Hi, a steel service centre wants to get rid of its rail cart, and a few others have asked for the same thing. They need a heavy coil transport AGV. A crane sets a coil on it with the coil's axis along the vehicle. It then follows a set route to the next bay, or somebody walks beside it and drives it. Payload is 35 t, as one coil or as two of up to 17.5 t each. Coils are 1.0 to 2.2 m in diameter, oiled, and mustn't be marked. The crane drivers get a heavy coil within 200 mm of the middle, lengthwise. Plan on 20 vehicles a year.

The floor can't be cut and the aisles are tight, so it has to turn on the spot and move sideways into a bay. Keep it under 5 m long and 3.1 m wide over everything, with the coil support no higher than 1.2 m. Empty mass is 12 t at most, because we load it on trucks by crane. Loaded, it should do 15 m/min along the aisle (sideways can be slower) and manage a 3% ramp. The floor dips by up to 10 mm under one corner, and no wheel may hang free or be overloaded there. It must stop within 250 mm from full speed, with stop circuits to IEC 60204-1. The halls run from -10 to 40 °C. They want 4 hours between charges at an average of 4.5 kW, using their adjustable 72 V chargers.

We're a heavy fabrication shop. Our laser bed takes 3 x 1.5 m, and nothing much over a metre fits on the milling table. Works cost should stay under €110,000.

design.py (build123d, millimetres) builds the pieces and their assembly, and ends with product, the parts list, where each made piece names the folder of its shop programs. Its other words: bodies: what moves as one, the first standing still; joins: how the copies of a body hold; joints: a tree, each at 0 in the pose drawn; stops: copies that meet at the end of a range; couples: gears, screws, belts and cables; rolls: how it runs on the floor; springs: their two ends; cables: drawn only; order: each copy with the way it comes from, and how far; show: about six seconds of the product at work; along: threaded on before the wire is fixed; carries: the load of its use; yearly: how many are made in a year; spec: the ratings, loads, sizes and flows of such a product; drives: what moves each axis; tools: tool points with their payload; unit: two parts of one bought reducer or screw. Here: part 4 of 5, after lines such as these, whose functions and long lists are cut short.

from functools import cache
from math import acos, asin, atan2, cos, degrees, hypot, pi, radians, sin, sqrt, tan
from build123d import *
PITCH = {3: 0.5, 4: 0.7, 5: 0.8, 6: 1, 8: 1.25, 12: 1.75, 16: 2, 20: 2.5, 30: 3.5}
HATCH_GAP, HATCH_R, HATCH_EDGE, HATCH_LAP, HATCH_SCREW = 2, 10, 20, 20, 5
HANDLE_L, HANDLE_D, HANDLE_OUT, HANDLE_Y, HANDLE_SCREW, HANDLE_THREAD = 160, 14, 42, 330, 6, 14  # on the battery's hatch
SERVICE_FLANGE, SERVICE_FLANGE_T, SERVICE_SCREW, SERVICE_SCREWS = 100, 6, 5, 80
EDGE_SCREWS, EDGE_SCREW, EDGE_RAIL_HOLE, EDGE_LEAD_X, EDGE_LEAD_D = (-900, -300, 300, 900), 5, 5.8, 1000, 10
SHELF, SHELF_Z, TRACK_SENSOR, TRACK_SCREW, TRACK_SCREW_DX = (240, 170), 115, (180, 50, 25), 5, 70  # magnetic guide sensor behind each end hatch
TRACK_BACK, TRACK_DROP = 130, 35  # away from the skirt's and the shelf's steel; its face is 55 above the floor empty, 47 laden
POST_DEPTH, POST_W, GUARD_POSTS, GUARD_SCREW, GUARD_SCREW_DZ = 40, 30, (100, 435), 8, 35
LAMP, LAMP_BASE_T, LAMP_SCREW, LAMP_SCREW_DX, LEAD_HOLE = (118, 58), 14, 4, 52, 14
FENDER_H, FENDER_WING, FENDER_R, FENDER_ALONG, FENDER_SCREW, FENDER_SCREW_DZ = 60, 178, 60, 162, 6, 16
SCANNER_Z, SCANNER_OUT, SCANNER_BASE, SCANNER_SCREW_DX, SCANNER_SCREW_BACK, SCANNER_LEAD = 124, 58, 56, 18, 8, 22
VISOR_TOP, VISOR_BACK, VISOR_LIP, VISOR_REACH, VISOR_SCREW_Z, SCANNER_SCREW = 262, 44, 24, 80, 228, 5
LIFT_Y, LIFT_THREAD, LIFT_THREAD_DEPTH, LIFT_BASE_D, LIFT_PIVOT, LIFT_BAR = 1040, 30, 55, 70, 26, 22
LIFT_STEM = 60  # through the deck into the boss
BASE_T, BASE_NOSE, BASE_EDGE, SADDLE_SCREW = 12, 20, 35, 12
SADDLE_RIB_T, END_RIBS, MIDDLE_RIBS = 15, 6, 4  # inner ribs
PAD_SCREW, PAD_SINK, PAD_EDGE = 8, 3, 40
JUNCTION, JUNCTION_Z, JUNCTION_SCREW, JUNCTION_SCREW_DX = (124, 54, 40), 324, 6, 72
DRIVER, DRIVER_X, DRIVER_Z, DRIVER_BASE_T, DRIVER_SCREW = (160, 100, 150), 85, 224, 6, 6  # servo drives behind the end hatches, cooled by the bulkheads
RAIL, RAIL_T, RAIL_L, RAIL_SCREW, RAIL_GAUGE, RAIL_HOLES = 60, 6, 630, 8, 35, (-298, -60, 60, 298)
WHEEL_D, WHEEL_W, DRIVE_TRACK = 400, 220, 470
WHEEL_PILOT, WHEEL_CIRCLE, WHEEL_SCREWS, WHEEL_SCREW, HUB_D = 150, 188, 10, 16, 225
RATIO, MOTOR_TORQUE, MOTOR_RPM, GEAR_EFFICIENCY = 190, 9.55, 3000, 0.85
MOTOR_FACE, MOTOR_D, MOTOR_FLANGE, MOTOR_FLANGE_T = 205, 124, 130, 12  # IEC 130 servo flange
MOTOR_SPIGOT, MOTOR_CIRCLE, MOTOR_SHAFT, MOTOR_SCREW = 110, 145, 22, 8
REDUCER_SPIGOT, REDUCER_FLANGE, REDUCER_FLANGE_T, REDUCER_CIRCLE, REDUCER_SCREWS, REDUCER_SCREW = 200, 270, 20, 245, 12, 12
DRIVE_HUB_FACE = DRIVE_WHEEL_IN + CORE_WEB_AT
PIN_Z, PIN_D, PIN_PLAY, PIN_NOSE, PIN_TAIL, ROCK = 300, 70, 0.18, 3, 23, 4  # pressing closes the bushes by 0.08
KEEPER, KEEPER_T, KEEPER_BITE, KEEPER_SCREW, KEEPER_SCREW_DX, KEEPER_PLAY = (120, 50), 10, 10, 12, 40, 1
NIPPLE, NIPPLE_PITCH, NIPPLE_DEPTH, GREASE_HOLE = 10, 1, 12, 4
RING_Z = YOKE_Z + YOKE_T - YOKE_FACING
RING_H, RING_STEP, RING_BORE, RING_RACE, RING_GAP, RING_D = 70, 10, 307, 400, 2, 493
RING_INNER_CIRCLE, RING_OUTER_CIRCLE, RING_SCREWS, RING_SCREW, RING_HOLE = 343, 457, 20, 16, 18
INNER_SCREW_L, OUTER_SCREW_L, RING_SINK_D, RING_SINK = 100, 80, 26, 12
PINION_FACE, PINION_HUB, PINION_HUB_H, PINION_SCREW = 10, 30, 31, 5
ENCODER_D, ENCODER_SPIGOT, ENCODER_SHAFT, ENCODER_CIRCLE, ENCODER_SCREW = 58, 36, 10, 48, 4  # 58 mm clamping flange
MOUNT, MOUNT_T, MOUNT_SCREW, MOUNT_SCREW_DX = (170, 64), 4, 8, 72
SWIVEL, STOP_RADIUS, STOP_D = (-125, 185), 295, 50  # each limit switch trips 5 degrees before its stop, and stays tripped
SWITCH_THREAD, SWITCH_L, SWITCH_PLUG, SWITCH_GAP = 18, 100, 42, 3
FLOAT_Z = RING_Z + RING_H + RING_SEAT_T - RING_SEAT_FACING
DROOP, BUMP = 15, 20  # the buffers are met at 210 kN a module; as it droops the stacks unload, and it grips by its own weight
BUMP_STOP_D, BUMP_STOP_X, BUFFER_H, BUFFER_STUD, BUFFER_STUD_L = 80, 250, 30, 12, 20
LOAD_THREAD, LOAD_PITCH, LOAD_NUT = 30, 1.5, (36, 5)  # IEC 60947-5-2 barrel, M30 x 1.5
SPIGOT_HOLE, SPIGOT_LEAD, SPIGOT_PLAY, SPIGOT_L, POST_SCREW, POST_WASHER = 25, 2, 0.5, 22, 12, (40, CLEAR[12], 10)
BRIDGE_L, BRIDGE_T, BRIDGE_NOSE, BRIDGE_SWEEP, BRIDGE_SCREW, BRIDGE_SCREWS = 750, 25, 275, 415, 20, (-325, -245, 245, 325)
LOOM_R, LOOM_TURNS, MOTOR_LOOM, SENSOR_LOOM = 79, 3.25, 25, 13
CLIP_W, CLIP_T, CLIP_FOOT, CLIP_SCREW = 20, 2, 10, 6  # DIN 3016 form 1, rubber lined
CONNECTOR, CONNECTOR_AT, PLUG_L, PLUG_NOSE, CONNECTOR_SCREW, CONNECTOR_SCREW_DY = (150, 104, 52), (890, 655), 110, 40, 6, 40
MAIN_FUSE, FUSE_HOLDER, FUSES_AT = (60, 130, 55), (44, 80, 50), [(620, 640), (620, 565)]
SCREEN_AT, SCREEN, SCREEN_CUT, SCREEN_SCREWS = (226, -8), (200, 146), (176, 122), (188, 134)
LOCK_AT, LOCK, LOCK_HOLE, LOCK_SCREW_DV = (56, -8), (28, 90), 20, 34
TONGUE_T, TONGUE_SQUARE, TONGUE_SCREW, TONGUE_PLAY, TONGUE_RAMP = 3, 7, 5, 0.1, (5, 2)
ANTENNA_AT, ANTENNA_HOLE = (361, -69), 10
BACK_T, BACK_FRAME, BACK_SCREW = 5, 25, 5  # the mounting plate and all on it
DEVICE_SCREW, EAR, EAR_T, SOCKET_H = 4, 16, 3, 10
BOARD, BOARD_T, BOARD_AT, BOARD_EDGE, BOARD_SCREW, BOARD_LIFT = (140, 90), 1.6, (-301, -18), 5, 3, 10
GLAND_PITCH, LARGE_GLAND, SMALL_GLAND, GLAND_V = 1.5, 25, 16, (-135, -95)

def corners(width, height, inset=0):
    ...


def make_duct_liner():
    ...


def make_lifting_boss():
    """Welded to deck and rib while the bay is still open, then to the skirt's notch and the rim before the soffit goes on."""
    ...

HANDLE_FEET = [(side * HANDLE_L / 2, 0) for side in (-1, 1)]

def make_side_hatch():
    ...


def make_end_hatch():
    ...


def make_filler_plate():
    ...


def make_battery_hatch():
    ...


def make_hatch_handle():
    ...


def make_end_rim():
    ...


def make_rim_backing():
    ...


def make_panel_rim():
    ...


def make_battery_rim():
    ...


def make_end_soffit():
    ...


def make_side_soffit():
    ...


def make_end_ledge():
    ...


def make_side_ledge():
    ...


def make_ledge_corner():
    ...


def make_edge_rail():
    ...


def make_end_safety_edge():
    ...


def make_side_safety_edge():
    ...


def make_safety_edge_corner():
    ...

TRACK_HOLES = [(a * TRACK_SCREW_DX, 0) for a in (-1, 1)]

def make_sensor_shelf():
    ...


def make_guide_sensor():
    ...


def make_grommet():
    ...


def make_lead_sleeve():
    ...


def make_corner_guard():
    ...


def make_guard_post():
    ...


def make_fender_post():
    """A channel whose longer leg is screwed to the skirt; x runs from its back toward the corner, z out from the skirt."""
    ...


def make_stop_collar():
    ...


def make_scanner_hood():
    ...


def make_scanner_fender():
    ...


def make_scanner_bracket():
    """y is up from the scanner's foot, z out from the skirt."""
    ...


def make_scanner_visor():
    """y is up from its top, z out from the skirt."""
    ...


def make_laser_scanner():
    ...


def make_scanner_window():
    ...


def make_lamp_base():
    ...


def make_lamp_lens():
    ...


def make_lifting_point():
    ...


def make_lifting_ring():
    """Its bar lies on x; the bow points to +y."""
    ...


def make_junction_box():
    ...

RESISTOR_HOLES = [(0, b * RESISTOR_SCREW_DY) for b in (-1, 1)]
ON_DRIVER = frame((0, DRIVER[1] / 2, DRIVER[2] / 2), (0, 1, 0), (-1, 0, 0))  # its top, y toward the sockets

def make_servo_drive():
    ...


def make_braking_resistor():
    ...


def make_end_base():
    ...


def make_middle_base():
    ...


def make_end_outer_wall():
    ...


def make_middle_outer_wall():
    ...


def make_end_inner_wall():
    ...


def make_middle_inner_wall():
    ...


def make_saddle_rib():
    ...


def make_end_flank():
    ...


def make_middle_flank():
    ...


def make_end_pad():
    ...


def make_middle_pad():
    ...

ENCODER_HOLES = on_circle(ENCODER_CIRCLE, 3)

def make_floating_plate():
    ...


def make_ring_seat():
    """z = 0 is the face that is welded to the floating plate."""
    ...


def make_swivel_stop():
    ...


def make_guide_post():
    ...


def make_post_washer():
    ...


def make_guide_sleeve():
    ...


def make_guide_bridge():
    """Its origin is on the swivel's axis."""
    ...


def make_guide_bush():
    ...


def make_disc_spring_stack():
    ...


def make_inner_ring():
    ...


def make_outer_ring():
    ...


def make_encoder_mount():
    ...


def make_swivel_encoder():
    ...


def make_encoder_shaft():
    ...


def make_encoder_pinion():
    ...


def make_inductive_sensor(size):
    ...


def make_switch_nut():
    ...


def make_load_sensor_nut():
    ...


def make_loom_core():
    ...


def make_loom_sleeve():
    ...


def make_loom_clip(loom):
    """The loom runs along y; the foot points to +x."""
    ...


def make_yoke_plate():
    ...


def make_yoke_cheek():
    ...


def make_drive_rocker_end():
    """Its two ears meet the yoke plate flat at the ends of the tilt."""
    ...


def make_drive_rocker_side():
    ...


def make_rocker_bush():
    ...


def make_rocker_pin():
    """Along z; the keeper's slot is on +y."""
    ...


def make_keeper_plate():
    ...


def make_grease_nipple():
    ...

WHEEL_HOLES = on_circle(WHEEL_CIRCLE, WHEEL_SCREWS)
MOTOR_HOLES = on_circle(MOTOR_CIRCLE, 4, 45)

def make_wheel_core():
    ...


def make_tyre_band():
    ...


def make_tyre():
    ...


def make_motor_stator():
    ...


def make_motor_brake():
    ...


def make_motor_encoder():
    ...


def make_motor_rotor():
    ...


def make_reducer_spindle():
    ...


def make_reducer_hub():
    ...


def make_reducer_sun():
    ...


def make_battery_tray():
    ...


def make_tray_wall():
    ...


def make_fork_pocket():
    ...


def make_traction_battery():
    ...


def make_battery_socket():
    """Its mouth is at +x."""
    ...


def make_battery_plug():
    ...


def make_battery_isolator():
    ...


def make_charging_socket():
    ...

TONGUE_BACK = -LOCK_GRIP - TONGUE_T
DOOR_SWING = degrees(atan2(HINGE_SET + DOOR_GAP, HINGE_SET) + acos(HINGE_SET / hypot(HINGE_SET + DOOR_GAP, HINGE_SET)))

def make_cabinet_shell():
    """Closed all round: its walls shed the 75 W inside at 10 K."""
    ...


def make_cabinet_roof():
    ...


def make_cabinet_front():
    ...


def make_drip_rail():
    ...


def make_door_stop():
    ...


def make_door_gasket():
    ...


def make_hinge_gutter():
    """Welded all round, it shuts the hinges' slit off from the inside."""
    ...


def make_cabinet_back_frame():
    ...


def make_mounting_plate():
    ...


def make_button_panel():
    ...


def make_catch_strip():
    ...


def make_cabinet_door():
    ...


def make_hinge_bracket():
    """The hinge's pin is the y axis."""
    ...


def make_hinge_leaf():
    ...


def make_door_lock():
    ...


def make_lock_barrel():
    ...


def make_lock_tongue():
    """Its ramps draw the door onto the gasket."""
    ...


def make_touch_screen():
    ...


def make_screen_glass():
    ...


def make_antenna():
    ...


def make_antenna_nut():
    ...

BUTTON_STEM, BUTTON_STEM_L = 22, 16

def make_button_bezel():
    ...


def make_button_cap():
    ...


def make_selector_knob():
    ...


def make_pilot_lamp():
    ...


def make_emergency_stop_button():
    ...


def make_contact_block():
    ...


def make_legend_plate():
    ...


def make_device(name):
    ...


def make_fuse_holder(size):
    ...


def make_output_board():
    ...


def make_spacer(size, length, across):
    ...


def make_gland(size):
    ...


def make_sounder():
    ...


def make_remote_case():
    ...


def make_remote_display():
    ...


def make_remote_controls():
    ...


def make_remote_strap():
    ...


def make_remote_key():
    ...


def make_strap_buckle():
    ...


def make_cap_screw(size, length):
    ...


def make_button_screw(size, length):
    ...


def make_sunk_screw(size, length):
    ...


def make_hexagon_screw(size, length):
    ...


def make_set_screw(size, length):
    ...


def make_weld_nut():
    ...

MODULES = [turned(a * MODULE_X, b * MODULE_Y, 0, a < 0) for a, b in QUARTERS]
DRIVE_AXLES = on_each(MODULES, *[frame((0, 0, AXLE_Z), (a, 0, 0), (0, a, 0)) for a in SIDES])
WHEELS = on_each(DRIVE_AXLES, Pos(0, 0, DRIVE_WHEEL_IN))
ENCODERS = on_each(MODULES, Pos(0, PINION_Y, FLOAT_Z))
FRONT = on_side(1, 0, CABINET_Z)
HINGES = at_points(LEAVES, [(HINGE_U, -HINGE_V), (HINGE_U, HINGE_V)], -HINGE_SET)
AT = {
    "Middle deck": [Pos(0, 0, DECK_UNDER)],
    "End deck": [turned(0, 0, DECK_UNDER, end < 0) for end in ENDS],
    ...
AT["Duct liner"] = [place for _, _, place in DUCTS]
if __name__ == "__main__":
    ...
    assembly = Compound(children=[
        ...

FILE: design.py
        *[at * make_lifting_boss() for at in AT["Lifting boss"]],  # Lifting boss
        *[at * make_end_rim() for at in AT["End rim"]],  # End rim
        *[at * make_rim_backing() for at in AT["Rim backing"]],  # Rim backing
        *[at * make_panel_rim() for at in AT["Panel rim"]],  # Panel rim
        *[at * make_battery_rim() for at in AT["Battery rim"]],  # Battery rim
        *[at * make_end_soffit() for at in AT["End soffit"]],  # End soffit
        *[at * make_side_soffit() for at in AT["Side soffit"]],  # Side soffit
        *[at * make_end_ledge() for at in AT["End ledge"]],  # End ledge
        *[at * make_side_ledge() for at in AT["Side ledge"]],  # Side ledge
        *[at * make_ledge_corner() for at in AT["Ledge corner"]],  # Ledge corner
        *[at * make_guard_post() for at in AT["Guard post"]],  # Guard post
        *[at * make_fender_post() for at in AT["Fender post"]],  # Fender post
        *[at * make_scanner_hood() for at in AT["Scanner hood"]],  # Scanner hood
        *[at * make_sensor_shelf() for at in AT["Sensor shelf"]],  # Sensor shelf
        *[at * make_side_hatch() for at in AT["Side hatch"]],  # Side hatch
        *[at * make_end_hatch() for at in AT["End hatch"]],  # End hatch
        *[at * make_filler_plate() for at in AT["Filler plate"]],  # Filler plate
        *[at * make_battery_hatch() for at in AT["Battery hatch"]],  # Battery hatch
        *[at * make_hatch_handle() for at in AT["Hatch handle"]],  # Hatch handle
        *[at * make_cap_screw(HANDLE_SCREW, 16) for at in AT["Handle screw, thread lock"]],  # Handle screw, thread lock
        *[at * make_sunk_screw(HATCH_SCREW, 10) for at in AT["Hatch screw"]],  # Hatch screw
        *[at * make_edge_rail() for at in AT["Edge rail"]],  # Edge rail
        *[at * make_sunk_screw(EDGE_SCREW, 16) for at in AT["Edge rail screw"]],  # Edge rail screw
        *[at * make_end_safety_edge() for at in AT["End safety edge"]],  # End safety edge
        *[at * make_side_safety_edge() for at in AT["Side safety edge"]],  # Side safety edge
        *[at * make_safety_edge_corner() for at in AT["Safety edge corner"]],  # Safety edge corner
        *[at * make_grommet() for at in AT["Grommet"]],  # Grommet
        *[at * make_lead_sleeve() for at in AT["Lead sleeve"]],  # Lead sleeve
        *[at * make_duct_liner() for at in AT["Duct liner"]],  # Duct liner
        *[at * make_guide_sensor() for at in AT["Guide sensor"]],  # Guide sensor
        *[at * make_spacer(TRACK_SCREW, TRACK_DROP, 10) for at in AT["Guide sensor spacer"]],  # Guide sensor spacer
        *[at * make_cap_screw(TRACK_SCREW, 12) for at in AT["Guide sensor screw"]],  # Guide sensor screw
        *[at * make_lamp_base() for at in AT["Lamp base"]],  # Lamp base
        *[at * make_lamp_lens() for at in AT["Lamp lens"]],  # Lamp lens
        *[at * make_button_screw(LAMP_SCREW, 20) for at in AT["Lamp screw, nylon patch"]],  # Lamp screw, nylon patch
        *[at * make_corner_guard() for at in AT["Corner guard"]],  # Corner guard
        *[at * make_stop_collar() for at in AT["Stop collar"]],  # Stop collar
        *[at * make_button_screw(GUARD_SCREW, 16) for at in AT["Guard screw, thread lock"]],  # Guard screw, thread lock
        *[at * make_emergency_stop_button() for at in AT["Emergency stop button"]],  # Emergency stop button
        *[at * make_contact_block() for at in AT["Contact block"]],  # Contact block
        *[at * make_scanner_bracket() for at in AT["Scanner bracket"]],  # Scanner bracket
        *[at * make_scanner_visor() for at in AT["Scanner visor"]],  # Scanner visor
        *[at * make_laser_scanner() for at in AT["Laser scanner"]],  # Laser scanner
        *[at * make_scanner_window() for at in AT["Scanner window"]],  # Scanner window
        *[at * make_button_screw(SCANNER_SCREW, 10) for at in AT["Scanner screw, thread lock"]],  # Scanner screw, thread lock
        *[at * make_button_screw(SCANNER_SCREW, 8) for at in AT["Bracket screw, thread lock"]],  # Bracket screw, thread lock
        *[at * make_scanner_fender() for at in AT["Scanner fender"]],  # Scanner fender
        *[at * make_button_screw(FENDER_SCREW, 12) for at in AT["Fender screw, thread lock"]],  # Fender screw, thread lock
        *[at * make_button_screw(FENDER_SCREW, 12) for at in AT["Fender post screw, thread lock"]],  # Fender post screw, thread lock
        *[at * make_lifting_point() for at in AT["Lifting point"]],  # Lifting point
        *[at * make_lifting_ring() for at in AT["Lifting ring"]],  # Lifting ring
        *[at * make_junction_box() for at in AT["Junction box"]],  # Junction box
        *[at * make_cap_screw(JUNCTION_SCREW, 20) for at in AT["Junction box screw, thread lock"]],  # Junction box screw, thread lock
        *[at * make_servo_drive() for at in AT["Servo drive"]],  # Servo drive
        *[at * make_cap_screw(DRIVER_SCREW, 20) for at in AT["Drive screw, thread lock"]],  # Drive screw, thread lock
        *[at * make_braking_resistor() for at in AT["Braking resistor"]],  # Braking resistor
        *[at * make_cap_screw(DEVICE_SCREW, 12) for at in AT["Resistor screw, thread lock"]],  # Resistor screw, thread lock
        *[at * make_end_base() for at in AT["End saddle base"]],  # End saddle base
        *[at * make_middle_base() for at in AT["Middle saddle base"]],  # Middle saddle base
        *[at * make_saddle_rib() for at in AT["Saddle rib"]],  # Saddle rib
        *[at * make_end_outer_wall() for at in AT["End outer wall"]],  # End outer wall
        *[at * make_middle_outer_wall() for at in AT["Middle outer wall"]],  # Middle outer wall
        *[at * make_end_inner_wall() for at in AT["End inner wall"]],  # End inner wall
        *[at * make_middle_inner_wall() for at in AT["Middle inner wall"]],  # Middle inner wall
        *[at * make_end_flank() for at in AT["End flank"]],  # End flank
        *[at * make_middle_flank() for at in AT["Middle flank"]],  # Middle flank
        *[at * make_end_pad() for at in AT["End pad"]],  # End pad
        *[at * make_middle_pad() for at in AT["Middle pad"]],  # Middle pad
        *[at * make_sunk_screw(PAD_SCREW, 30) for at in AT["Pad screw, thread lock"]],  # Pad screw, thread lock
        *[at * make_cap_screw(SADDLE_SCREW, 25) for at in AT["Saddle screw, thread lock"]],  # Saddle screw, thread lock
        *[at * make_guide_post() for at in AT["Guide post"]],  # Guide post
        *[at * make_guide_bridge() for at in AT["Guide bridge"]],  # Guide bridge
        *[at * make_cap_screw(BRIDGE_SCREW, 50) for at in AT["Bridge screw, thread lock"]],  # Bridge screw, thread lock
        *[at * make_post_washer() for at in AT["Post washer"]],  # Post washer
        *[at * make_cap_screw(POST_SCREW, 30) for at in AT["Guide post screw, thread lock"]],  # Guide post screw, thread lock
        *[at * make_disc_spring_stack() for at in AT["Disc spring stack"]],  # Disc spring stack
        *[at * make_floating_plate() for at in AT["Floating plate"]],  # Floating plate
        *[at * make_ring_seat() for at in AT["Ring seat"]],  # Ring seat
        *[at * make_swivel_stop() for at in AT["Swivel stop"]],  # Swivel stop
        *[at * make_guide_bush() for at in AT["Guide bush"]],  # Guide bush
        *[at * make_guide_sleeve() for at in AT["Guide sleeve"]],  # Guide sleeve
        *[at * make_inner_ring() for at in AT["Drive slewing inner ring"]],  # Drive slewing inner ring
        *[at * make_outer_ring() for at in AT["Drive slewing outer ring"]],  # Drive slewing outer ring
        *[at * make_cap_screw(RING_SCREW, INNER_SCREW_L) for at in AT["Inner ring screw"]],  # Inner ring screw
        *[at * make_hexagon_screw(RING_SCREW, OUTER_SCREW_L) for at in AT["Outer ring screw"]],  # Outer ring screw
        *[at * make_encoder_mount() for at in AT["Encoder mount"]],  # Encoder mount
        *[at * make_cap_screw(MOUNT_SCREW, 20) for at in AT["Encoder mount screw, thread lock"]],  # Encoder mount screw, thread lock
        *[at * make_swivel_encoder() for at in AT["Swivel encoder"]],  # Swivel encoder
        *[at * make_encoder_shaft() for at in AT["Encoder shaft"]],  # Encoder shaft
        *[at * make_cap_screw(ENCODER_SCREW, 10) for at in AT["Encoder screw"]],  # Encoder screw
        *[at * make_encoder_pinion() for at in AT["Encoder pinion"]],  # Encoder pinion
        *[at * make_set_screw(PINION_SCREW, 10) for at in AT["Pinion set screw, thread lock"]],  # Pinion set screw, thread lock
        *[at * make_inductive_sensor(SWITCH_THREAD) for at in AT["Swivel limit switch"]],  # Swivel limit switch
        *[at * make_switch_nut() for at in AT["Switch nut"]],  # Switch nut
        *[at * make_inductive_sensor(LOAD_THREAD) for at in AT["Load sensor"]],  # Load sensor
        *[at * make_load_sensor_nut() for at in AT["Load sensor nut"]],  # Load sensor nut
        *[at * make_loom_core() for at in AT["Loom core"]],  # Loom core
        *[at * make_loom_sleeve() for at in AT["Loom sleeve"]],  # Loom sleeve
        *[at * make_loom_clip(MOTOR_LOOM) for at in AT["Motor loom clip"]],  # Motor loom clip
        *[at * make_loom_clip(SENSOR_LOOM) for at in AT["Sensor loom clip"]],  # Sensor loom clip
        *[at * make_cap_screw(CLIP_SCREW, 12) for at in AT["Clip screw, thread lock"]],  # Clip screw, thread lock
        *[at * make_yoke_plate() for at in AT["Yoke plate"]],  # Yoke plate
        *[at * make_yoke_cheek() for at in AT["Yoke cheek"]],  # Yoke cheek
        *[at * make_rocker_pin() for at in AT["Rocker pin"]],  # Rocker pin
        *[at * make_keeper_plate() for at in AT["Keeper plate"]],  # Keeper plate
        *[at * make_cap_screw(KEEPER_SCREW, 30) for at in AT["Keeper screw, thread lock"]],  # Keeper screw, thread lock
        *[at * make_grease_nipple() for at in AT["Grease nipple"]],  # Grease nipple
        *[at * make_drive_rocker_end() for at in AT["Drive rocker end"]],  # Drive rocker end
        *[at * make_drive_rocker_side() for at in AT["Drive rocker side"]],  # Drive rocker side
        *[at * make_rocker_bush() for at in AT["Rocker bush"]],  # Rocker bush
        *[at * make_reducer_spindle() for at in AT["Reducer spindle"]],  # Reducer spindle
        *[at * make_reducer_hub() for at in AT["Reducer hub"]],  # Reducer hub
        *[at * make_reducer_sun() for at in AT["Reducer sun"]],  # Reducer sun
        *[at * make_motor_stator() for at in AT["Motor stator"]],  # Motor stator
        *[at * make_motor_rotor() for at in AT["Motor rotor"]],  # Motor rotor
        *[at * make_motor_brake() for at in AT["Motor brake"]],  # Motor brake
        *[at * make_motor_encoder() for at in AT["Motor encoder"]],  # Motor encoder
        *[at * make_cap_screw(MOTOR_SCREW, 25) for at in AT["Motor screw, thread lock"]],  # Motor screw, thread lock
        *[at * make_cap_screw(REDUCER_SCREW, 45) for at in AT["Reducer screw, thread lock"]],  # Reducer screw, thread lock
        *[at * make_wheel_core() for at in AT["Wheel core"]],  # Wheel core
        *[at * make_tyre_band() for at in AT["Tyre band"]],  # Tyre band
        *[at * make_tyre() for at in AT["Tyre"]],  # Tyre
        *[at * make_cap_screw(WHEEL_SCREW, 45) for at in AT["Wheel screw, thread lock"]],  # Wheel screw, thread lock
        *[at * make_battery_tray() for at in AT["Battery tray"]],  # Battery tray
        *[at * make_tray_wall() for at in AT["Tray wall"]],  # Tray wall
        *[at * make_fork_pocket() for at in AT["Fork pocket"]],  # Fork pocket
        *[at * make_traction_battery() for at in AT["Traction battery"]],  # Traction battery
        *[at * make_cap_screw(RAIL_SCREW, 20) for at in AT["Battery screw, thread lock"]],  # Battery screw, thread lock
        *[at * make_battery_socket() for at in AT["Battery socket"]],  # Battery socket
        *[at * make_battery_plug() for at in AT["Battery plug"]],  # Battery plug
        *[at * make_cap_screw(CONNECTOR_SCREW, 20) for at in AT["Socket screw"]],  # Socket screw
        *[at * make_fuse_holder(MAIN_FUSE) for at in AT["Main fuse"]],  # Main fuse
        *[at * make_fuse_holder(FUSE_HOLDER) for at in AT["Charge fuse"]],  # Charge fuse
        *[at * make_cap_screw(DEVICE_SCREW, 12) for at in AT["Fuse holder screw"]],  # Fuse holder screw
        *[at * make_battery_isolator() for at in AT["Battery isolator"]],  # Battery isolator
        *[at * make_charging_socket() for at in AT["Charging socket"]],  # Charging socket
        *[at * make_button_screw(SERVICE_SCREW, 12) for at in AT["Service screw, thread lock"]],  # Service screw, thread lock
        *[at * make_cabinet_shell() for at in AT["Cabinet shell"]],  # Cabinet shell
        *[at * make_cabinet_roof() for at in AT["Cabinet roof"]],  # Cabinet roof
        *[at * make_cabinet_front() for at in AT["Cabinet front"]],  # Cabinet front
        *[at * make_drip_rail() for at in AT["Drip rail"]],  # Drip rail
        *[at * make_door_stop() for at in AT["Door stop"]],  # Door stop
        *[at * make_door_gasket() for at in AT["Door gasket"]],  # Door gasket
        *[at * make_hinge_gutter() for at in AT["Hinge gutter"]],  # Hinge gutter
        *[at * make_cabinet_back_frame() for at in AT["Cabinet back frame"]],  # Cabinet back frame
        *[at * make_weld_nut() for at in AT["Weld nut"]],  # Weld nut
        *[at * make_cap_screw(RAIL_SCREW, 20) for at in AT["Rail screw, thread lock"]],  # Rail screw, thread lock
        *[at * make_mounting_plate() for at in AT["Mounting plate"]],  # Mounting plate
        *[at * make_button_screw(BACK_SCREW, 10) for at in AT["Mounting plate screw, thread lock"]],  # Mounting plate screw, thread lock
        *[at * make_device("Vehicle controller") for at in AT["Vehicle controller"]],  # Vehicle controller
        *[at * make_device("Radio receiver") for at in AT["Radio receiver"]],  # Radio receiver
        *[at * make_device("Safety relay") for at in AT["Safety relay"]],  # Safety relay
        *[at * make_device("Converter") for at in AT["Converter"]],  # Converter
        *[at * make_device("Terminal block") for at in AT["Terminal block"]],  # Terminal block
        *[at * make_device("Control fuse") for at in AT["Control fuse"]],  # Control fuse
        *[at * make_device("Drive fuse") for at in AT["Drive fuse"]],  # Drive fuse
        *[at * make_device("Main contactor") for at in AT["Main contactor"]],  # Main contactor
        *[at * make_device("Precharge resistor") for at in AT["Precharge resistor"]],  # Precharge resistor
        *[at * make_device("Precharge timer") for at in AT["Precharge timer"]],  # Precharge timer
        *[at * make_device("Bus bar block") for at in AT["Bus bar block"]],  # Bus bar block
        *[at * make_cap_screw(DEVICE_SCREW, 8) for at in AT["Device screw, nylon patch"]],  # Device screw, nylon patch
        *[at * make_sounder() for at in AT["Sounder"]],  # Sounder
        *[at * make_gland(LARGE_GLAND) for at in AT["Large gland"]],  # Large gland
        *[at * make_gland(SMALL_GLAND) for at in AT["Small gland"]],  # Small gland
        *[at * make_spacer(BOARD_SCREW, BOARD_LIFT, 5.5) for at in AT["Board spacer"]],  # Board spacer
        *[at * make_output_board() for at in AT["Output board"]],  # Output board
        *[at * make_cap_screw(BOARD_SCREW, 6) for at in AT["Board screw"]],  # Board screw
        *[at * make_button_panel() for at in AT["Button panel"]],  # Button panel
        *[at * make_catch_strip() for at in AT["Catch strip"]],  # Catch strip
        *[at * make_button_bezel() for at in AT["Button bezel"]],  # Button bezel
        *[at * make_button_cap() for at in AT["Green button"]],  # Green button
        *[at * make_button_cap() for at in AT["Red button"]],  # Red button
        *[at * make_button_bezel() for at in AT["Selector bezel"]],  # Selector bezel
        *[at * make_selector_knob() for at in AT["Selector knob"]],  # Selector knob
        *[at * make_pilot_lamp() for at in AT["Pilot lamp"]],  # Pilot lamp
        *[at * make_legend_plate() for at in AT["Legend plate"]],  # Legend plate
        *[at * make_cabinet_door() for at in AT["Cabinet door"]],  # Cabinet door
        *[at * make_hinge_bracket() for at in AT["Hinge bracket"]],  # Hinge bracket
        *[at * make_hinge_leaf() for at in AT["Hinge leaf"]],  # Hinge leaf
        *[at * make_door_lock() for at in AT["Door lock"]],  # Door lock
        *[at * make_lock_barrel() for at in AT["Lock barrel"]],  # Lock barrel
        *[at * make_lock_tongue() for at in AT["Lock tongue"]],  # Lock tongue
        *[at * make_button_screw(TONGUE_SCREW, 10) for at in AT["Tongue screw, thread lock"]],  # Tongue screw, thread lock
        *[at * make_touch_screen() for at in AT["Touch screen"]],  # Touch screen
        *[at * make_screen_glass() for at in AT["Screen glass"]],  # Screen glass
        *[at * make_button_screw(DEVICE_SCREW, 8) for at in AT["Door screw, nylon patch"]],  # Door screw, nylon patch
        *[at * make_antenna() for at in AT["Antenna"]],  # Antenna
        *[at * make_antenna_nut() for at in AT["Antenna nut"]],  # Antenna nut
        *[at * make_remote_case() for at in AT["Remote case"]],  # Remote case
        *[at * make_remote_display() for at in AT["Remote display"]],  # Remote display
        *[at * make_remote_controls() for at in AT["Remote controls"]],  # Remote controls
        *[at * make_remote_strap() for at in AT["Remote strap"]],  # Remote strap
        *[at * make_remote_key() for at in AT["Remote key"]],  # Remote key
        *[at * make_strap_buckle() for at in AT["Strap buckle"]],  # Strap buckle
    ])


# ---------------------------------------------------------------- the product

S235, S355, DC01, ALLOY, BRONZE = "mild steel S235", "structural steel S355", "steel DC01", "alloy steel 42CrMo4", "phosphor bronze"
YELLOW, BLACK, GREY, BLACKENED = "#e6c81c paint", "#1d1d20 paint", "#c3c3c1 paint", "blackened steel"
RED, DARK, RUBBER = "#cf2026 plastic", "#18181b plastic", "#333336 rubber"
MOTOR = "servo motor 72 V 1.5 kW 25 A, 9.55 N m to 1500 rpm, field weakened to 3000 rpm, with encoder, spring-applied brake 16 N m and two keyed sockets"
REDUCER = f"planetary wheel hub reducer {RATIO}:1, 1600 N m rated, 3200 N m peak, on two taper roller bearings for 80 kN running and 160 kN static, lip sealed"
TOOTHED_RING = "four-point slewing ring bearing 011.25.400, sealed, 86 outer teeth module 6, inner ring counterbored, centring bores 307 and 402"
TYRE = "press-on band tyre 400/220-305, polyurethane 95 Shore A on a steel band, 7.2 t rolling, 10.8 t static"
ENCODER = "absolute multi-turn encoder 58 mm, CANopen, 24 V 1 W"
SCANNER = "safety laser scanner 270 degrees, 24 V 4 W"
MARKER_LAMP, LOAD_RING = "oval LED marker lamp 24 V 2 W, red", "swivel load ring M30, 6.7 t in any direction"  # any two diagonal rings bear the empty vehicle on a four-leg sling with legs of 3 m or longer
PUSH_BUTTON, SELECTOR = "push button 22 mm", "rotary selector switch 22 mm"
HINGE, CAM_LOCK = "concealed weld-on cabinet hinge", "flush cabinet cam lock with detent"
DISPLAY, RADIO_REMOTE = "touch screen 7 inch, 24 V 8 W", "radio remote with two joysticks, stop button, key and carrying strap"
PAYLOAD_KG, OWN_KG = 35000, 10000


def made(name, material, finish):
    return {name: {"folder": name.lower().replace(" ", "_"), "material": material, "finish": finish}}


def bought(what, finish, material, grams, threads=None):
    return {"bought": what, "finish": finish, "material": material, "grams": grams, **({"threads": threads} if threads else {})}


def screws(standard, size, length, finish=None):
    return {"bought": f"{standard} M{size}x{length}", **({"finish": finish} if finish else {})}


def thread(male, size, pitch, point, start, end):
    return {"male": male, "d": size, "pitch": pitch, "from": [*point, start], "to": [*point, end]}


def tapped(points, size, start, end, pitch=None):
    return [thread(False, size, pitch or PITCH[size], point, start, end) for point in points]


def stem(size, pitch, length):
    return [thread(True, size, pitch, (0, 0), 0, -length)]


def spacer(size, length, grams):
    threads = stem(size, PITCH[size], size + 2) + tapped([(0, 0)], size, length, length - 2 * size - 1)
    return bought(f"hexagon spacer M{size} x {length}, male and female", "brass", "brass C360", grams, threads)


RESISTOR_THREADS = [{**hole, **{end: list((ON_DRIVER * Pos(*hole[end])).position) for end in ("from", "to")}} for hole in tapped(RESISTOR_HOLES, DEVICE_SCREW, 0, -3 * DEVICE_SCREW)]
PIECES = {
    **made("Middle deck", S355, YELLOW),
    **made("End deck", S355, YELLOW),
    **made("Bulkhead", S355, YELLOW),
    **made("End bulkhead", S355, YELLOW),
    **made("Bridge bar", S355, YELLOW),
    **made("Girder web", S355, YELLOW),
    **made("Girder diaphragm", S355, YELLOW),
    **made("Centre diaphragm", S355, YELLOW),
    **made("Girder flange", S355, YELLOW),
    **made("Bay web", S355, YELLOW),
    **made("Seat rib", S355, YELLOW),
    **made("Module seat", S355, YELLOW),
    **made("Bump stop", S355, YELLOW),

    "Bump buffer": bought("stop buffer 80 x 30, polyurethane 90 Shore A on a steel plate with M12 stud", "#a8502a plastic", "TPU", 290, stem(BUFFER_STUD, PITCH[BUFFER_STUD], BUFFER_STUD_L)),
    **made("Nose web", S355, YELLOW),
    **made("Bay wall", S355, YELLOW),
    **made("Slide rail", S235, YELLOW),
    **made("End skirt", S235, YELLOW),
    **made("Panel skirt", S235, YELLOW),
    **made("Battery skirt", S235, YELLOW),
    **made("Panel scanner skirt", S235, YELLOW),
    **made("Battery scanner skirt", S235, YELLOW),
    **made("Panel header", S235, YELLOW),
    **made("Battery header", S235, YELLOW),
    **made("Side hatch frame", S235, YELLOW),
    **made("End hatch frame", S235, YELLOW),
    **made("Filler jamb", S235, YELLOW),
    **made("Battery jamb", S235, YELLOW),
    **made("Filler sill", S235, YELLOW),
    **made("Battery sill", S235, YELLOW),
    **made("Lifting boss", S355, YELLOW),
    **made("End rim", S235, YELLOW),
    **made("Rim backing", S235, YELLOW),
    **made("Panel rim", S235, YELLOW),
    **made("Battery rim", S235, YELLOW),
    **made("End soffit", S235, YELLOW),
    **made("Side soffit", S235, YELLOW),
    **made("End ledge", S235, YELLOW),
    **made("Side ledge", S235, YELLOW),
    **made("Ledge corner", S235, YELLOW),
    **made("Guard post", S235, YELLOW),
    **made("Fender post", S235, YELLOW),
    **made("Scanner hood", S235, YELLOW),
    **made("Sensor shelf", S235, YELLOW),
    **made("Side hatch", S235, YELLOW),
    **made("End hatch", S235, YELLOW),
    **made("Filler plate", S235, YELLOW),
    **made("Battery hatch", S235, YELLOW),
    "Hatch handle": bought("bow handle 160 x 14, two M6 threads", BLACK, "aluminium 6063-T6", 90, tapped(HANDLE_FEET, HANDLE_SCREW, 0, HANDLE_THREAD)),
    "Handle screw, thread lock": screws("ISO4762", HANDLE_SCREW, 16),
    "Hatch screw": screws("ISO10642", HATCH_SCREW, 10, YELLOW),
    **made("Edge rail", "aluminium 6063-T6", "aluminium"),
    "Edge rail screw": screws("ISO10642", EDGE_SCREW, 16),
    "End safety edge": bought("pressure-sensitive safety edge 40 x 45, EPDM, 8k2, cut to 2160", RUBBER, "rubber EPDM", 1900),
    "Side safety edge": bought("pressure-sensitive safety edge 40 x 45, EPDM, 8k2, cut to 2030", RUBBER, "rubber EPDM", 1800),
    "Safety edge corner": bought("safety edge corner connector 40 x 45, EPDM", RUBBER, "rubber EPDM", 250),
    "Grommet": bought("push-in cable grommet for a hole of 14, EPDM", RUBBER, "rubber EPDM", 1),
    "Lead sleeve": bought("sleeving 10 x 1.5, EPDM, cut to 40", RUBBER, "rubber EPDM", 2),
    "Duct liner": bought("edge guard strip, L section 23 x 9, EPDM, cut to 535", RUBBER, "rubber EPDM", 55),
    "Guide sensor": bought("magnetic guide sensor, 16 points, range 75 mm, CANopen, 24 V 2 W", DARK, "aluminium 6063-T6", 380, tapped(TRACK_HOLES, TRACK_SCREW, 0, -10)),
    "Guide sensor spacer": spacer(TRACK_SCREW, TRACK_DROP, 20),
    "Guide sensor screw": screws("ISO4762", TRACK_SCREW, 12),
    "Lamp base": bought(MARKER_LAMP, "chrome", "ABS", 70),
    "Lamp lens": bought(MARKER_LAMP, "#a3121f plastic", "PC", 40),
    "Lamp screw, nylon patch": screws("ISO7380", LAMP_SCREW, 20),
    **made("Corner guard", S235, YELLOW),
    **made("Stop collar", S235, YELLOW),
    "Guard screw, thread lock": screws("ISO7380", GUARD_SCREW, 16, BLACKENED),
    "Emergency stop button": bought("emergency stop button 22 mm, mushroom 40, latching", RED, "PA6", 45, stem(BUTTON_STEM, 1, BUTTON_STEM_L)),
    "Contact block": bought("22 mm ring nut with contact block, two poles, 24 V 6 A", DARK, "PA6", 35, tapped([(0, 0)], BUTTON_STEM, 0, 15, 1)),
    **made("Scanner bracket", S235, BLACK),
    **made("Scanner visor", S235, BLACK),
    "Laser scanner": bought(SCANNER, DARK, "aluminium A380", 260, tapped([(a * SCANNER_SCREW_DX, SCANNER_SCREW_BACK) for a in (-1, 1)], SCANNER_SCREW, 0, 10)),
    "Scanner window": bought(SCANNER, "#0c0c10 plastic", "PC", 60),
    "Scanner screw, thread lock": screws("ISO7380", SCANNER_SCREW, 10),
    "Bracket screw, thread lock": screws("ISO7380", SCANNER_SCREW, 8),
    **made("Scanner fender", S235, YELLOW),
    "Fender screw, thread lock": screws("ISO7380", FENDER_SCREW, 12, BLACKENED),
    "Fender post screw, thread lock": screws("ISO7380", FENDER_SCREW, 12, BLACKENED),
    "Lifting point": bought(LOAD_RING, YELLOW, ALLOY, 1450, stem(LIFT_THREAD, PITCH[LIFT_THREAD], LIFT_STEM)),
    "Lifting ring": bought(LOAD_RING, YELLOW, ALLOY, 1000),
    "Junction box": bought("passive junction box, seven keyed M12 sockets and a 19-pole M16 socket, IP67", "grey plastic", "PBT-GF30", 450),
    "Junction box screw, thread lock": screws("ISO4762", JUNCTION_SCREW, 20),
    "Servo drive": bought("two-axis servo drive 72 V, 2 x 25 A lasting and 60 A peak, 2.2 mF link, link-powered brake chopper 88 V 45 A, 24 V logic supply, CANopen, "
                          "two-channel safe torque off, IP65", "dark grey paint", "aluminium 6063-T6", 2900, RESISTOR_THREADS),
    "Drive screw, thread lock": screws("ISO4762", DRIVER_SCREW, 20),
    "Braking resistor": bought("braking resistor 2.2 ohm 150 W, 1.5 kJ a pulse, aluminium housed, IP65, with lead and plug", "aluminium", "aluminium 6063-T6", 240),
    "Resistor screw, thread lock": screws("ISO4762", DEVICE_SCREW, 12),
    **made("End saddle base", S355, YELLOW),
    **made("Middle saddle base", S355, YELLOW),
    **made("Saddle rib", S355, YELLOW),
    **made("End outer wall", S355, YELLOW),
    **made("Middle outer wall", S355, YELLOW),
    **made("End inner wall", S355, YELLOW),
    **made("Middle inner wall", S355, YELLOW),
    **made("End flank", S355, YELLOW),
    **made("Middle flank", S355, YELLOW),
    **made("End pad", "rubber NBR", "#47474a rubber"),
    **made("Middle pad", "rubber NBR", "#47474a rubber"),
    "Pad screw, thread lock": screws("ISO10642", PAD_SCREW, 30, BLACKENED),
    "Saddle screw, thread lock": screws("ISO4762", SADDLE_SCREW, 25, BLACKENED),
    **made("Guide post", ALLOY, "steel"),
    **made("Guide bridge", S355, BLACK),
    "Bridge screw, thread lock": screws("ISO4762", BRIDGE_SCREW, 50),
    **made("Post washer", S355, "zinc steel"),
    "Guide post screw, thread lock": screws("ISO4762", POST_SCREW, 30),
    "Disc spring stack": bought("disc springs DIN 2093 125 x 64 x 6, eight in series, free length 76.8, 52 kN at 21.6 mm", BLACKENED, "spring steel", 3400),
    **made("Floating plate", S355, BLACK),
    **made("Ring seat", S355, BLACK),
    **made("Swivel stop", S355, BLACK),
    "Guide bush": bought("self-lubricating bush 63 x 75 x 60, bronze with graphite plugs", "bronze", BRONZE, 620),
    **made("Guide sleeve", S355, BLACK),
    "Drive slewing inner ring": bought(TOOTHED_RING, "steel", ALLOY, 24000),
    "Drive slewing outer ring": bought(TOOTHED_RING, "steel", ALLOY, 30000),
    # The rings' screws are of class 10.9, at 280 N m, and are checked in the vehicle: the outer ones with a ring spanner as each is swivelled to the side hatch,
    # the inner ones with a hexagon bit on a ratchet wrench laid over the tyre, through the four holes on the yoke's diagonals
    "Inner ring screw": screws("ISO4762", RING_SCREW, INNER_SCREW_L),
    "Outer ring screw": screws("ISO4017", RING_SCREW, OUTER_SCREW_L),
    **made("Encoder mount", S235, "zinc steel"),
    "Encoder mount screw, thread lock": screws("ISO4762", MOUNT_SCREW, 20),
    "Swivel encoder": bought(ENCODER, "aluminium", "aluminium 6061-T6", 290, tapped(ENCODER_HOLES, ENCODER_SCREW, 0, 8)),
    "Encoder shaft": bought(ENCODER, "steel", "stainless steel 303", 40),
    "Encoder screw": screws("ISO4762", ENCODER_SCREW, 10),
    **made("Encoder pinion", "steel C45", BLACKENED),
    "Pinion set screw, thread lock": screws("ISO4026", PINION_SCREW, 10),
    "Swivel limit switch": bought("inductive limit switch M18 x 1, 24 V, with M12 plug", "nickel", "brass C360", 120, [thread(True, SWITCH_THREAD, 1, (0, 0), 0, SWITCH_L)]),
    "Switch nut": bought("lock nut M18 x 1", "nickel", "brass C360", 8, tapped([(0, 0)], SWITCH_THREAD, 0, 4, 1)),
    "Load sensor": bought("inductive distance sensor M30 x 1.5, non-flush, 0 to 40 mm, 4 to 20 mA, 24 V, with M12 plug", "nickel", "brass C360", 220,
                          [thread(True, LOAD_THREAD, LOAD_PITCH, (0, 0), 0, SWITCH_L)]),
    "Load sensor nut": bought("lock nut M30 x 1.5", "nickel", "brass C360", 18, tapped([(0, 0)], LOAD_THREAD, 0, LOAD_NUT[1], LOAD_PITCH)),
    **made("Loom core", S235, BLACK),
    "Loom sleeve": bought("PVC pipe 225 x 4.5, cut to 90, edges rounded", "grey plastic", "PVC", 390),
    "Motor loom clip": bought("rubber-lined P-clip DIN 3016, 25 x 20", "zinc steel", DC01, 28),
    "Sensor loom clip": bought("rubber-lined P-clip DIN 3016, 13 x 20", "zinc steel", DC01, 18),
    "Clip screw, thread lock": screws("ISO4762", CLIP_SCREW, 12),
    **made("Yoke plate", S355, BLACK),
    **made("Yoke cheek", S355, BLACK),
    **made("Rocker pin", ALLOY, "steel"),
    **made("Keeper plate", S355, "zinc steel"),
    "Keeper screw, thread lock": screws("ISO4762", KEEPER_SCREW, 30),
    "Grease nipple": bought("grease nipple DIN 71412 A M10 x 1", "zinc steel", "free-cutting steel 11SMnPb30", 8, stem(NIPPLE, NIPPLE_PITCH, 6)),
    **made("Drive rocker end", S355, BLACK),
    **made("Drive rocker side", S355, BLACK),
    **made("Rocker bush", BRONZE, "bronze"),
    "Reducer spindle": bought(REDUCER, "dark grey paint", "ductile iron", 19000, tapped(MOTOR_HOLES, MOTOR_SCREW, MOTOR_FACE, MOTOR_FACE + 16)),
    "Reducer hub": bought(REDUCER, "dark grey paint", ALLOY, 16000, tapped(WHEEL_HOLES, WHEEL_SCREW, DRIVE_HUB_FACE, DRIVE_HUB_FACE - 27)),
    "Reducer sun": bought(REDUCER, "steel", "case-hardening steel 16MnCr5", 700),
    "Motor stator": bought(MOTOR, "#c8321e paint", "electrical steel M270-35A", 6800),
    "Motor rotor": bought(MOTOR, "steel", "steel C45", 3400),
    "Motor brake": bought(MOTOR, BLACK, "steel C45", 2200),
    "Motor encoder": bought(MOTOR, DARK, "aluminium A380", 300),
    "Motor screw, thread lock": screws("ISO4762", MOTOR_SCREW, 25),
    "Reducer screw, thread lock": screws("ISO4762", REDUCER_SCREW, 45),
    **made("Wheel core", "ductile iron", BLACK),
    "Tyre band": bought(TYRE, BLACK, S235, 15500),
    "Tyre": bought(TYRE, "#a8502a plastic", "TPU", 9800),
    "Wheel screw, thread lock": screws("ISO4762", WHEEL_SCREW, 45),
    **made("Battery tray", S235, BLACK),
    **made("Tray wall", S235, BLACK),
    **made("Fork pocket", S235, BLACK),
    "Traction battery": bought("sealed LiFePO4 traction battery 73.6 V 314 Ah, 300 A, IP67, with BMS protection that blocks charging below 0 degrees C, 400 W heater, thermistors and CAN", "#3b4048 paint", S235, 190000),
    "Battery screw, thread lock": screws("ISO4762", RAIL_SCREW, 20),
    "Battery socket": bought("battery connector socket DIN 43589, 320 A, keyed for 72 V, four auxiliary contacts", DARK, "PA6-GF30", 750),
    "Battery plug": bought("battery connector plug DIN 43589, 320 A, keyed for 72 V, four auxiliary contacts, with handle", DARK, "PA6-GF30", 700),
    "Socket screw": screws("ISO4762", CONNECTOR_SCREW, 20),
    "Main fuse": bought("main fuse 250 A 96 V in its covered holder, M10 studs", DARK, "PBT-GF30 V0", 420),
    "Charge fuse": bought("charge fuse 100 A 96 V in its covered holder", DARK, "PBT-GF30 V0", 200),
    "Fuse holder screw": screws("ISO4762", DEVICE_SCREW, 12),
    "Battery isolator": bought("battery isolator switch 96 V 300 A, flange mounted, lockable, M10 studs", RED, "PA6-GF30", 700),
    "Charging socket": bought("charging socket 96 V 125 A, two poles and pilot contacts, keyed, finger-safe, with spring lid", DARK, "PA6-GF30", 600),
    "Service screw, thread lock": screws("ISO7380", SERVICE_SCREW, 12),
    **made("Cabinet shell", DC01, GREY),
    **made("Cabinet roof", DC01, GREY),
    **made("Cabinet front", DC01, GREY),
    **made("Drip rail", S235, GREY),
    **made("Door stop", DC01, GREY),
    **made("Door gasket", "foam", RUBBER),
    **made("Hinge gutter", DC01, GREY),
    **made("Cabinet back frame", S235, GREY),
    "Weld nut": bought("square weld nut DIN 928 M8", "steel", S235, 7, tapped([(0, 0)], RAIL_SCREW, 0, 6.5)),
    "Rail screw, thread lock": screws("ISO4762", RAIL_SCREW, 20),
    **made("Mounting plate", S235, "zinc steel"),
    "Mounting plate screw, thread lock": screws("ISO7380", BACK_SCREW, 10),
    "Vehicle controller": bought("vehicle controller 24 V 6 W, CANopen, 16 inputs, 16 outputs", "grey plastic", "PC-ABS V0", 550),
    "Radio receiver": bought("radio remote receiver 433 MHz 24 V 3 W, with stop contacts", "#d8761c plastic", "PC-ABS V0", 280),
    "Safety relay": bought("safety relay 24 V 5 W, PL e, two channels, with six 8k2 safety edge inputs, contactor feedback, an instant stop output, and coil output, "
                           "four safe torque off outputs and 10 A brake contacts that drop 1 s later", "#e3c21b plastic", "PA6 V0", 450),
    "Converter": bought("DC/DC converter 72 V to 24 V 480 W, isolated, fused", "aluminium", "aluminium 6063-T6", 1300),
    "Terminal block": bought("fused distribution terminal block 24 V 20 A", "grey plastic", "PA6 V0", 350),
    "Control fuse": bought("control fuse 10 A 96 V in its covered holder", DARK, "PBT-GF30 V0", 220),
    "Drive fuse": bought("drive fuse 63 A 96 V in its covered holder", DARK, "PBT-GF30 V0", 220),
    "Main contactor": bought("main contactor 96 V 300 A, M8 studs, mirror contact, 24 V 5 W coil with suppressor", DARK, "PBT-GF30 V0", 750),
    "Precharge resistor": bought("precharge resistor 47 ohm 100 W, with 3 A fuse", "brass", "aluminium 6063-T6", 140),
    "Precharge timer": bought("on-delay timer relay 24 V 1 W, 2 s, contact 5 A", "grey plastic", "PA6 V0", 90),
    "Bus bar block": bought("covered bus bar block, two poles, 300 A, five M8 studs each", DARK, "PBT-GF30 V0", 850),
    "Device screw, nylon patch": screws("ISO4762", DEVICE_SCREW, 8),
    "Sounder": bought("travel sounder 24 V 3 W 100 dB", DARK, "ABS", 120),
    "Large gland": bought("cable gland M25 x 1.5", "grey plastic", "PA6", 20, stem(LARGE_GLAND, GLAND_PITCH, 8)),
    "Small gland": bought("cable gland M16 x 1.5", "grey plastic", "PA6", 8, stem(SMALL_GLAND, GLAND_PITCH, 8)),
    "Board spacer": spacer(BOARD_SCREW, BOARD_LIFT, 2),
    **made("Output board", "FR4", "green plastic"),
    "Board screw": screws("ISO4762", BOARD_SCREW, 6),
    **made("Button panel", DC01, GREY),
    **made("Catch strip", DC01, GREY),
    "Button bezel": bought(PUSH_BUTTON, "chrome", "zinc", 25, stem(BUTTON_STEM, 1, BUTTON_STEM_L)),
    "Green button": bought(PUSH_BUTTON, "#0f7a55 plastic", "PC", 4),
    "Red button": bought(PUSH_BUTTON, RED, "PC", 4),
    "Selector bezel": bought(SELECTOR, "chrome", "zinc", 25, stem(BUTTON_STEM, 1, BUTTON_STEM_L)),
    "Selector knob": bought(SELECTOR, DARK, "PA6", 6),
    "Pilot lamp": bought("pilot lamp 22 mm, LED 24 V 0.5 W", "#8d86d6 plastic", "PC", 12, stem(BUTTON_STEM, 1, BUTTON_STEM_L)),
    **made("Legend plate", "acrylic", "#e8cc1e plastic"),
    **made("Cabinet door", DC01, GREY),
    "Hinge bracket": bought(HINGE, GREY, S235, 60),
    "Hinge leaf": bought(HINGE, GREY, S235, 18),
    "Door lock": bought(CAM_LOCK, "chrome", "zinc", 90, tapped([(0, -LOCK_SCREW_DV), (0, LOCK_SCREW_DV)], DEVICE_SCREW, 0, 7)),
    "Lock barrel": bought(CAM_LOCK, "chrome", "zinc", 20, tapped([(0, 0)], TONGUE_SCREW, TONGUE_BACK + 0.2, TONGUE_BACK + 12)),
    "Lock tongue": bought("tongue 34 mm for a quarter-turn lock", "zinc steel", S235, 14),
    "Tongue screw, thread lock": screws("ISO7380", TONGUE_SCREW, 10),
    "Touch screen": bought(DISPLAY, "#4a4a4c plastic", "PC-ABS", 520, tapped(corners(*SCREEN_SCREWS), DEVICE_SCREW, 0, 7)),
    "Screen glass": bought(DISPLAY, "#cfcde6 plastic", "glass", 50),
    "Door screw, nylon patch": screws("ISO7380", DEVICE_SCREW, 8),
    "Antenna": bought("angled antenna 433 MHz with bulkhead socket", DARK, "ABS", 25, stem(ANTENNA_HOLE, 0.75, 12)),
    "Antenna nut": bought("panel nut M10 x 0.75", "nickel", "brass C360", 2, tapped([(0, 0)], ANTENNA_HOLE, 0, 3, 0.75)),
    "Remote case": bought(RADIO_REMOTE, "#cc3a2c plastic", "PA6-GF30", 1200),
    "Remote display": bought(RADIO_REMOTE, "#a9adb5 plastic", "PC", 120),
    "Remote controls": bought(RADIO_REMOTE, DARK, "PA6", 260),
    "Remote strap": bought(RADIO_REMOTE, "#1b1b20 plastic", "PA6", 110),
    "Remote key": bought(RADIO_REMOTE, "nickel", "brass C360", 9),
    "Strap buckle": bought(RADIO_REMOTE, "chrome", "zinc", 28),
}


def one(name, k=0):
    return f"{name}-{k + 1}"


def every(*names):
    return [one(name, k) for name in names for k in range(len(AT[name]))]


def share(k, of, *names):
    """The copies of these pieces that belong to the k-th of so many like places."""
    return [one(name, i) for name in names for i in range(k * len(AT[name]) // of, (k + 1) * len(AT[name]) // of)]


def point(place, x=0, y=0, z=0):
    return [round(v, 3) for v in (place * Pos(x, y, z)).position]


def heading(place, x=0, y=0, z=1):
    return [round(v, 6) + 0 for v in (place * Pos(x, y, z)).position - place.position]


def place_of(copy):
    name, _, number = copy.rpartition("-")
    return AT[name][int(number) - 1]


MODULE_NAMES = ["front left", "rear right", "front right", "rear left"]
WHEEL_NAMES, ROTOR_NAMES = ([f"{module} {side} {what}" for module in MODULE_NAMES for side in ("outer", "inner")] for what in ("wheel", "rotor"))
WEDGES = [("End", k, END_RIBS * k, END_RIBS) for k in range(4)] + [("Middle", k, 4 * END_RIBS + MIDDLE_RIBS * k, MIDDLE_RIBS) for k in range(2)]


def clipped(m, where):
    """A module's loom clips on its yoke, its float or the frame, and their screws."""
    clips, all_clips = share(m, 4, "Motor loom clip", "Sensor loom clip"), every("Motor loom clip", "Sensor loom clip")
    there = [clip for clip, body in zip(clips, ["yoke"] + 2 * ["float", "float", "frame"]) if body == where]
    return there, [one("Clip screw, thread lock", all_clips.index(clip)) for clip in there]


def bodies():
    found = {"frame": ["Middle deck-1"], "lock": every("Lock barrel", "Lock tongue", "Tongue screw, thread lock"),
             "door": every("Cabinet door", "Door lock", "Touch screen", "Screen glass", "Door screw, nylon patch", "Antenna", "Antenna nut") + share(0, 2, "Hinge leaf"),
             "button panel": every("Button panel", "Catch strip", "Button bezel", "Green button", "Red button", "Selector bezel", "Selector knob", "Pilot lamp", "Legend plate")
                             + share(1, 2, "Hinge leaf") + every("Emergency stop button")[4:] + every("Contact block")[4:]}
    for m, name in enumerate(MODULE_NAMES):
        found[f"{name} float"] = share(m, 4, "Floating plate", "Ring seat", "Guide sleeve", "Guide bush", "Inner ring screw", "Drive slewing inner ring", "Swivel stop",
                                       "Encoder mount", "Encoder mount screw, thread lock", "Swivel encoder", "Encoder screw", "Swivel limit switch", "Switch nut",
                                       "Load sensor", "Load sensor nut", "Loom sleeve") + sum(clipped(m, "float"), [])
        found[f"{name} yoke"] = share(m, 4, "Yoke plate", "Yoke cheek", "Rocker pin", "Keeper plate", "Keeper screw, thread lock", "Grease nipple",
                                      "Outer ring screw", "Drive slewing outer ring", "Loom core") + sum(clipped(m, "yoke"), [])
        found[f"{name} rocker"] = share(m, 4, "Drive rocker side", "Drive rocker end", "Rocker bush", "Reducer spindle", "Reducer screw, thread lock",
                                        "Motor stator", "Motor brake", "Motor encoder", "Motor screw, thread lock")
        found[f"{name} pinion"] = share(m, 4, "Encoder pinion", "Encoder shaft", "Pinion set screw, thread lock")
    for w, (wheel, rotor) in enumerate(zip(WHEEL_NAMES, ROTOR_NAMES)):
        found[wheel] = share(w, 8, "Wheel core", "Tyre band", "Tyre", "Wheel screw, thread lock", "Reducer hub")
        found[rotor] = share(w, 8, "Motor rotor", "Reducer sun")
    return found


def joint(name, kind, on, moves, at, axis, **more):
    return {"name": name, "type": kind, "on": on, "moves": moves, "at": at, "axis": axis, **more}


def joints():
    """A module droops and rocks where the floor falls away under a wheel."""
    found = []
    for m, (name, place) in enumerate(zip(MODULE_NAMES, MODULES)):
        found += [joint(f"{name} suspension", "slide", "frame", f"{name} float", point(place, z=FLOAT_Z), [0, 0, 1], range=[-DROOP, BUMP]),
                  joint(f"{name} swivel", "hinge", f"{name} float", f"{name} yoke", point(place, z=RING_Z + RING_H / 2), [0, 0, 1], range=list(SWIVEL)),
                  joint(f"{name} rock", "hinge", f"{name} yoke", f"{name} rocker", point(place, z=PIN_Z), [0, 1, 0], range=[-ROCK, ROCK])]
    found += [joint(name, "hinge", f"{MODULE_NAMES[w // 2]} rocker", name, point(WHEELS[w], z=WHEEL_W / 2), [1, 0, 0]) for w, name in enumerate(WHEEL_NAMES)]
    found += [joint(name, "hinge", f"{MODULE_NAMES[w // 2]} rocker", name, point(DRIVE_AXLES[w], z=MOTOR_FACE), [1, 0, 0]) for w, name in enumerate(ROTOR_NAMES)]
    found += [joint(f"{name} pinion", "hinge", f"{name} float", f"{name} pinion", point(place), [0, 0, 1]) for name, place in zip(MODULE_NAMES, ENCODERS)]
    return found + [joint("door", "hinge", "frame", "door", point(HINGES[0]), [0, 0, 1], range=[0, round(DOOR_SWING, 1)], after={"lock": 90}),
                    joint("button panel", "hinge", "frame", "button panel", point(HINGES[2]), [0, 0, -1], range=[0, round(DOOR_SWING, 1)], after={"lock": 90, "door": 90}),
                    joint("lock", "hinge", "door", "lock", point(FRONT, *LOCK_AT), [1, 0, 0], holds_by=["Lock barrel-1", "Door lock-1"])]


def stops():
    found = [{"joint": name, "at": at, "between": [leaf, other]} for name, leaf in (("door", "Cabinet door-1"), ("button panel", "Button panel-1"))
             for at, other in ((0, "Door gasket-1"), (round(DOOR_SWING, 1), "Cabinet front-1"))]
    for m, name in enumerate(MODULE_NAMES):
        found += [{"joint": f"{name} suspension", "at": BUMP, "between": [one("Floating plate", m), one("Bump buffer", 2 * m)]},
                  {"joint": f"{name} suspension", "at": -DROOP, "between": [one("Guide sleeve", 4 * m), one("Guide bridge", 2 * m)]}]
        found += [{"joint": f"{name} rock", "at": way * ROCK, "between": [one("Drive rocker end", 2 * m), one("Yoke plate", m)]} for way in (-1, 1)]
        found += [{"joint": f"{name} swivel", "at": angle, "between": [one("Yoke plate", m), one("Swivel stop", 2 * m + k)]} for k, angle in enumerate(SWIVEL)]
    return found
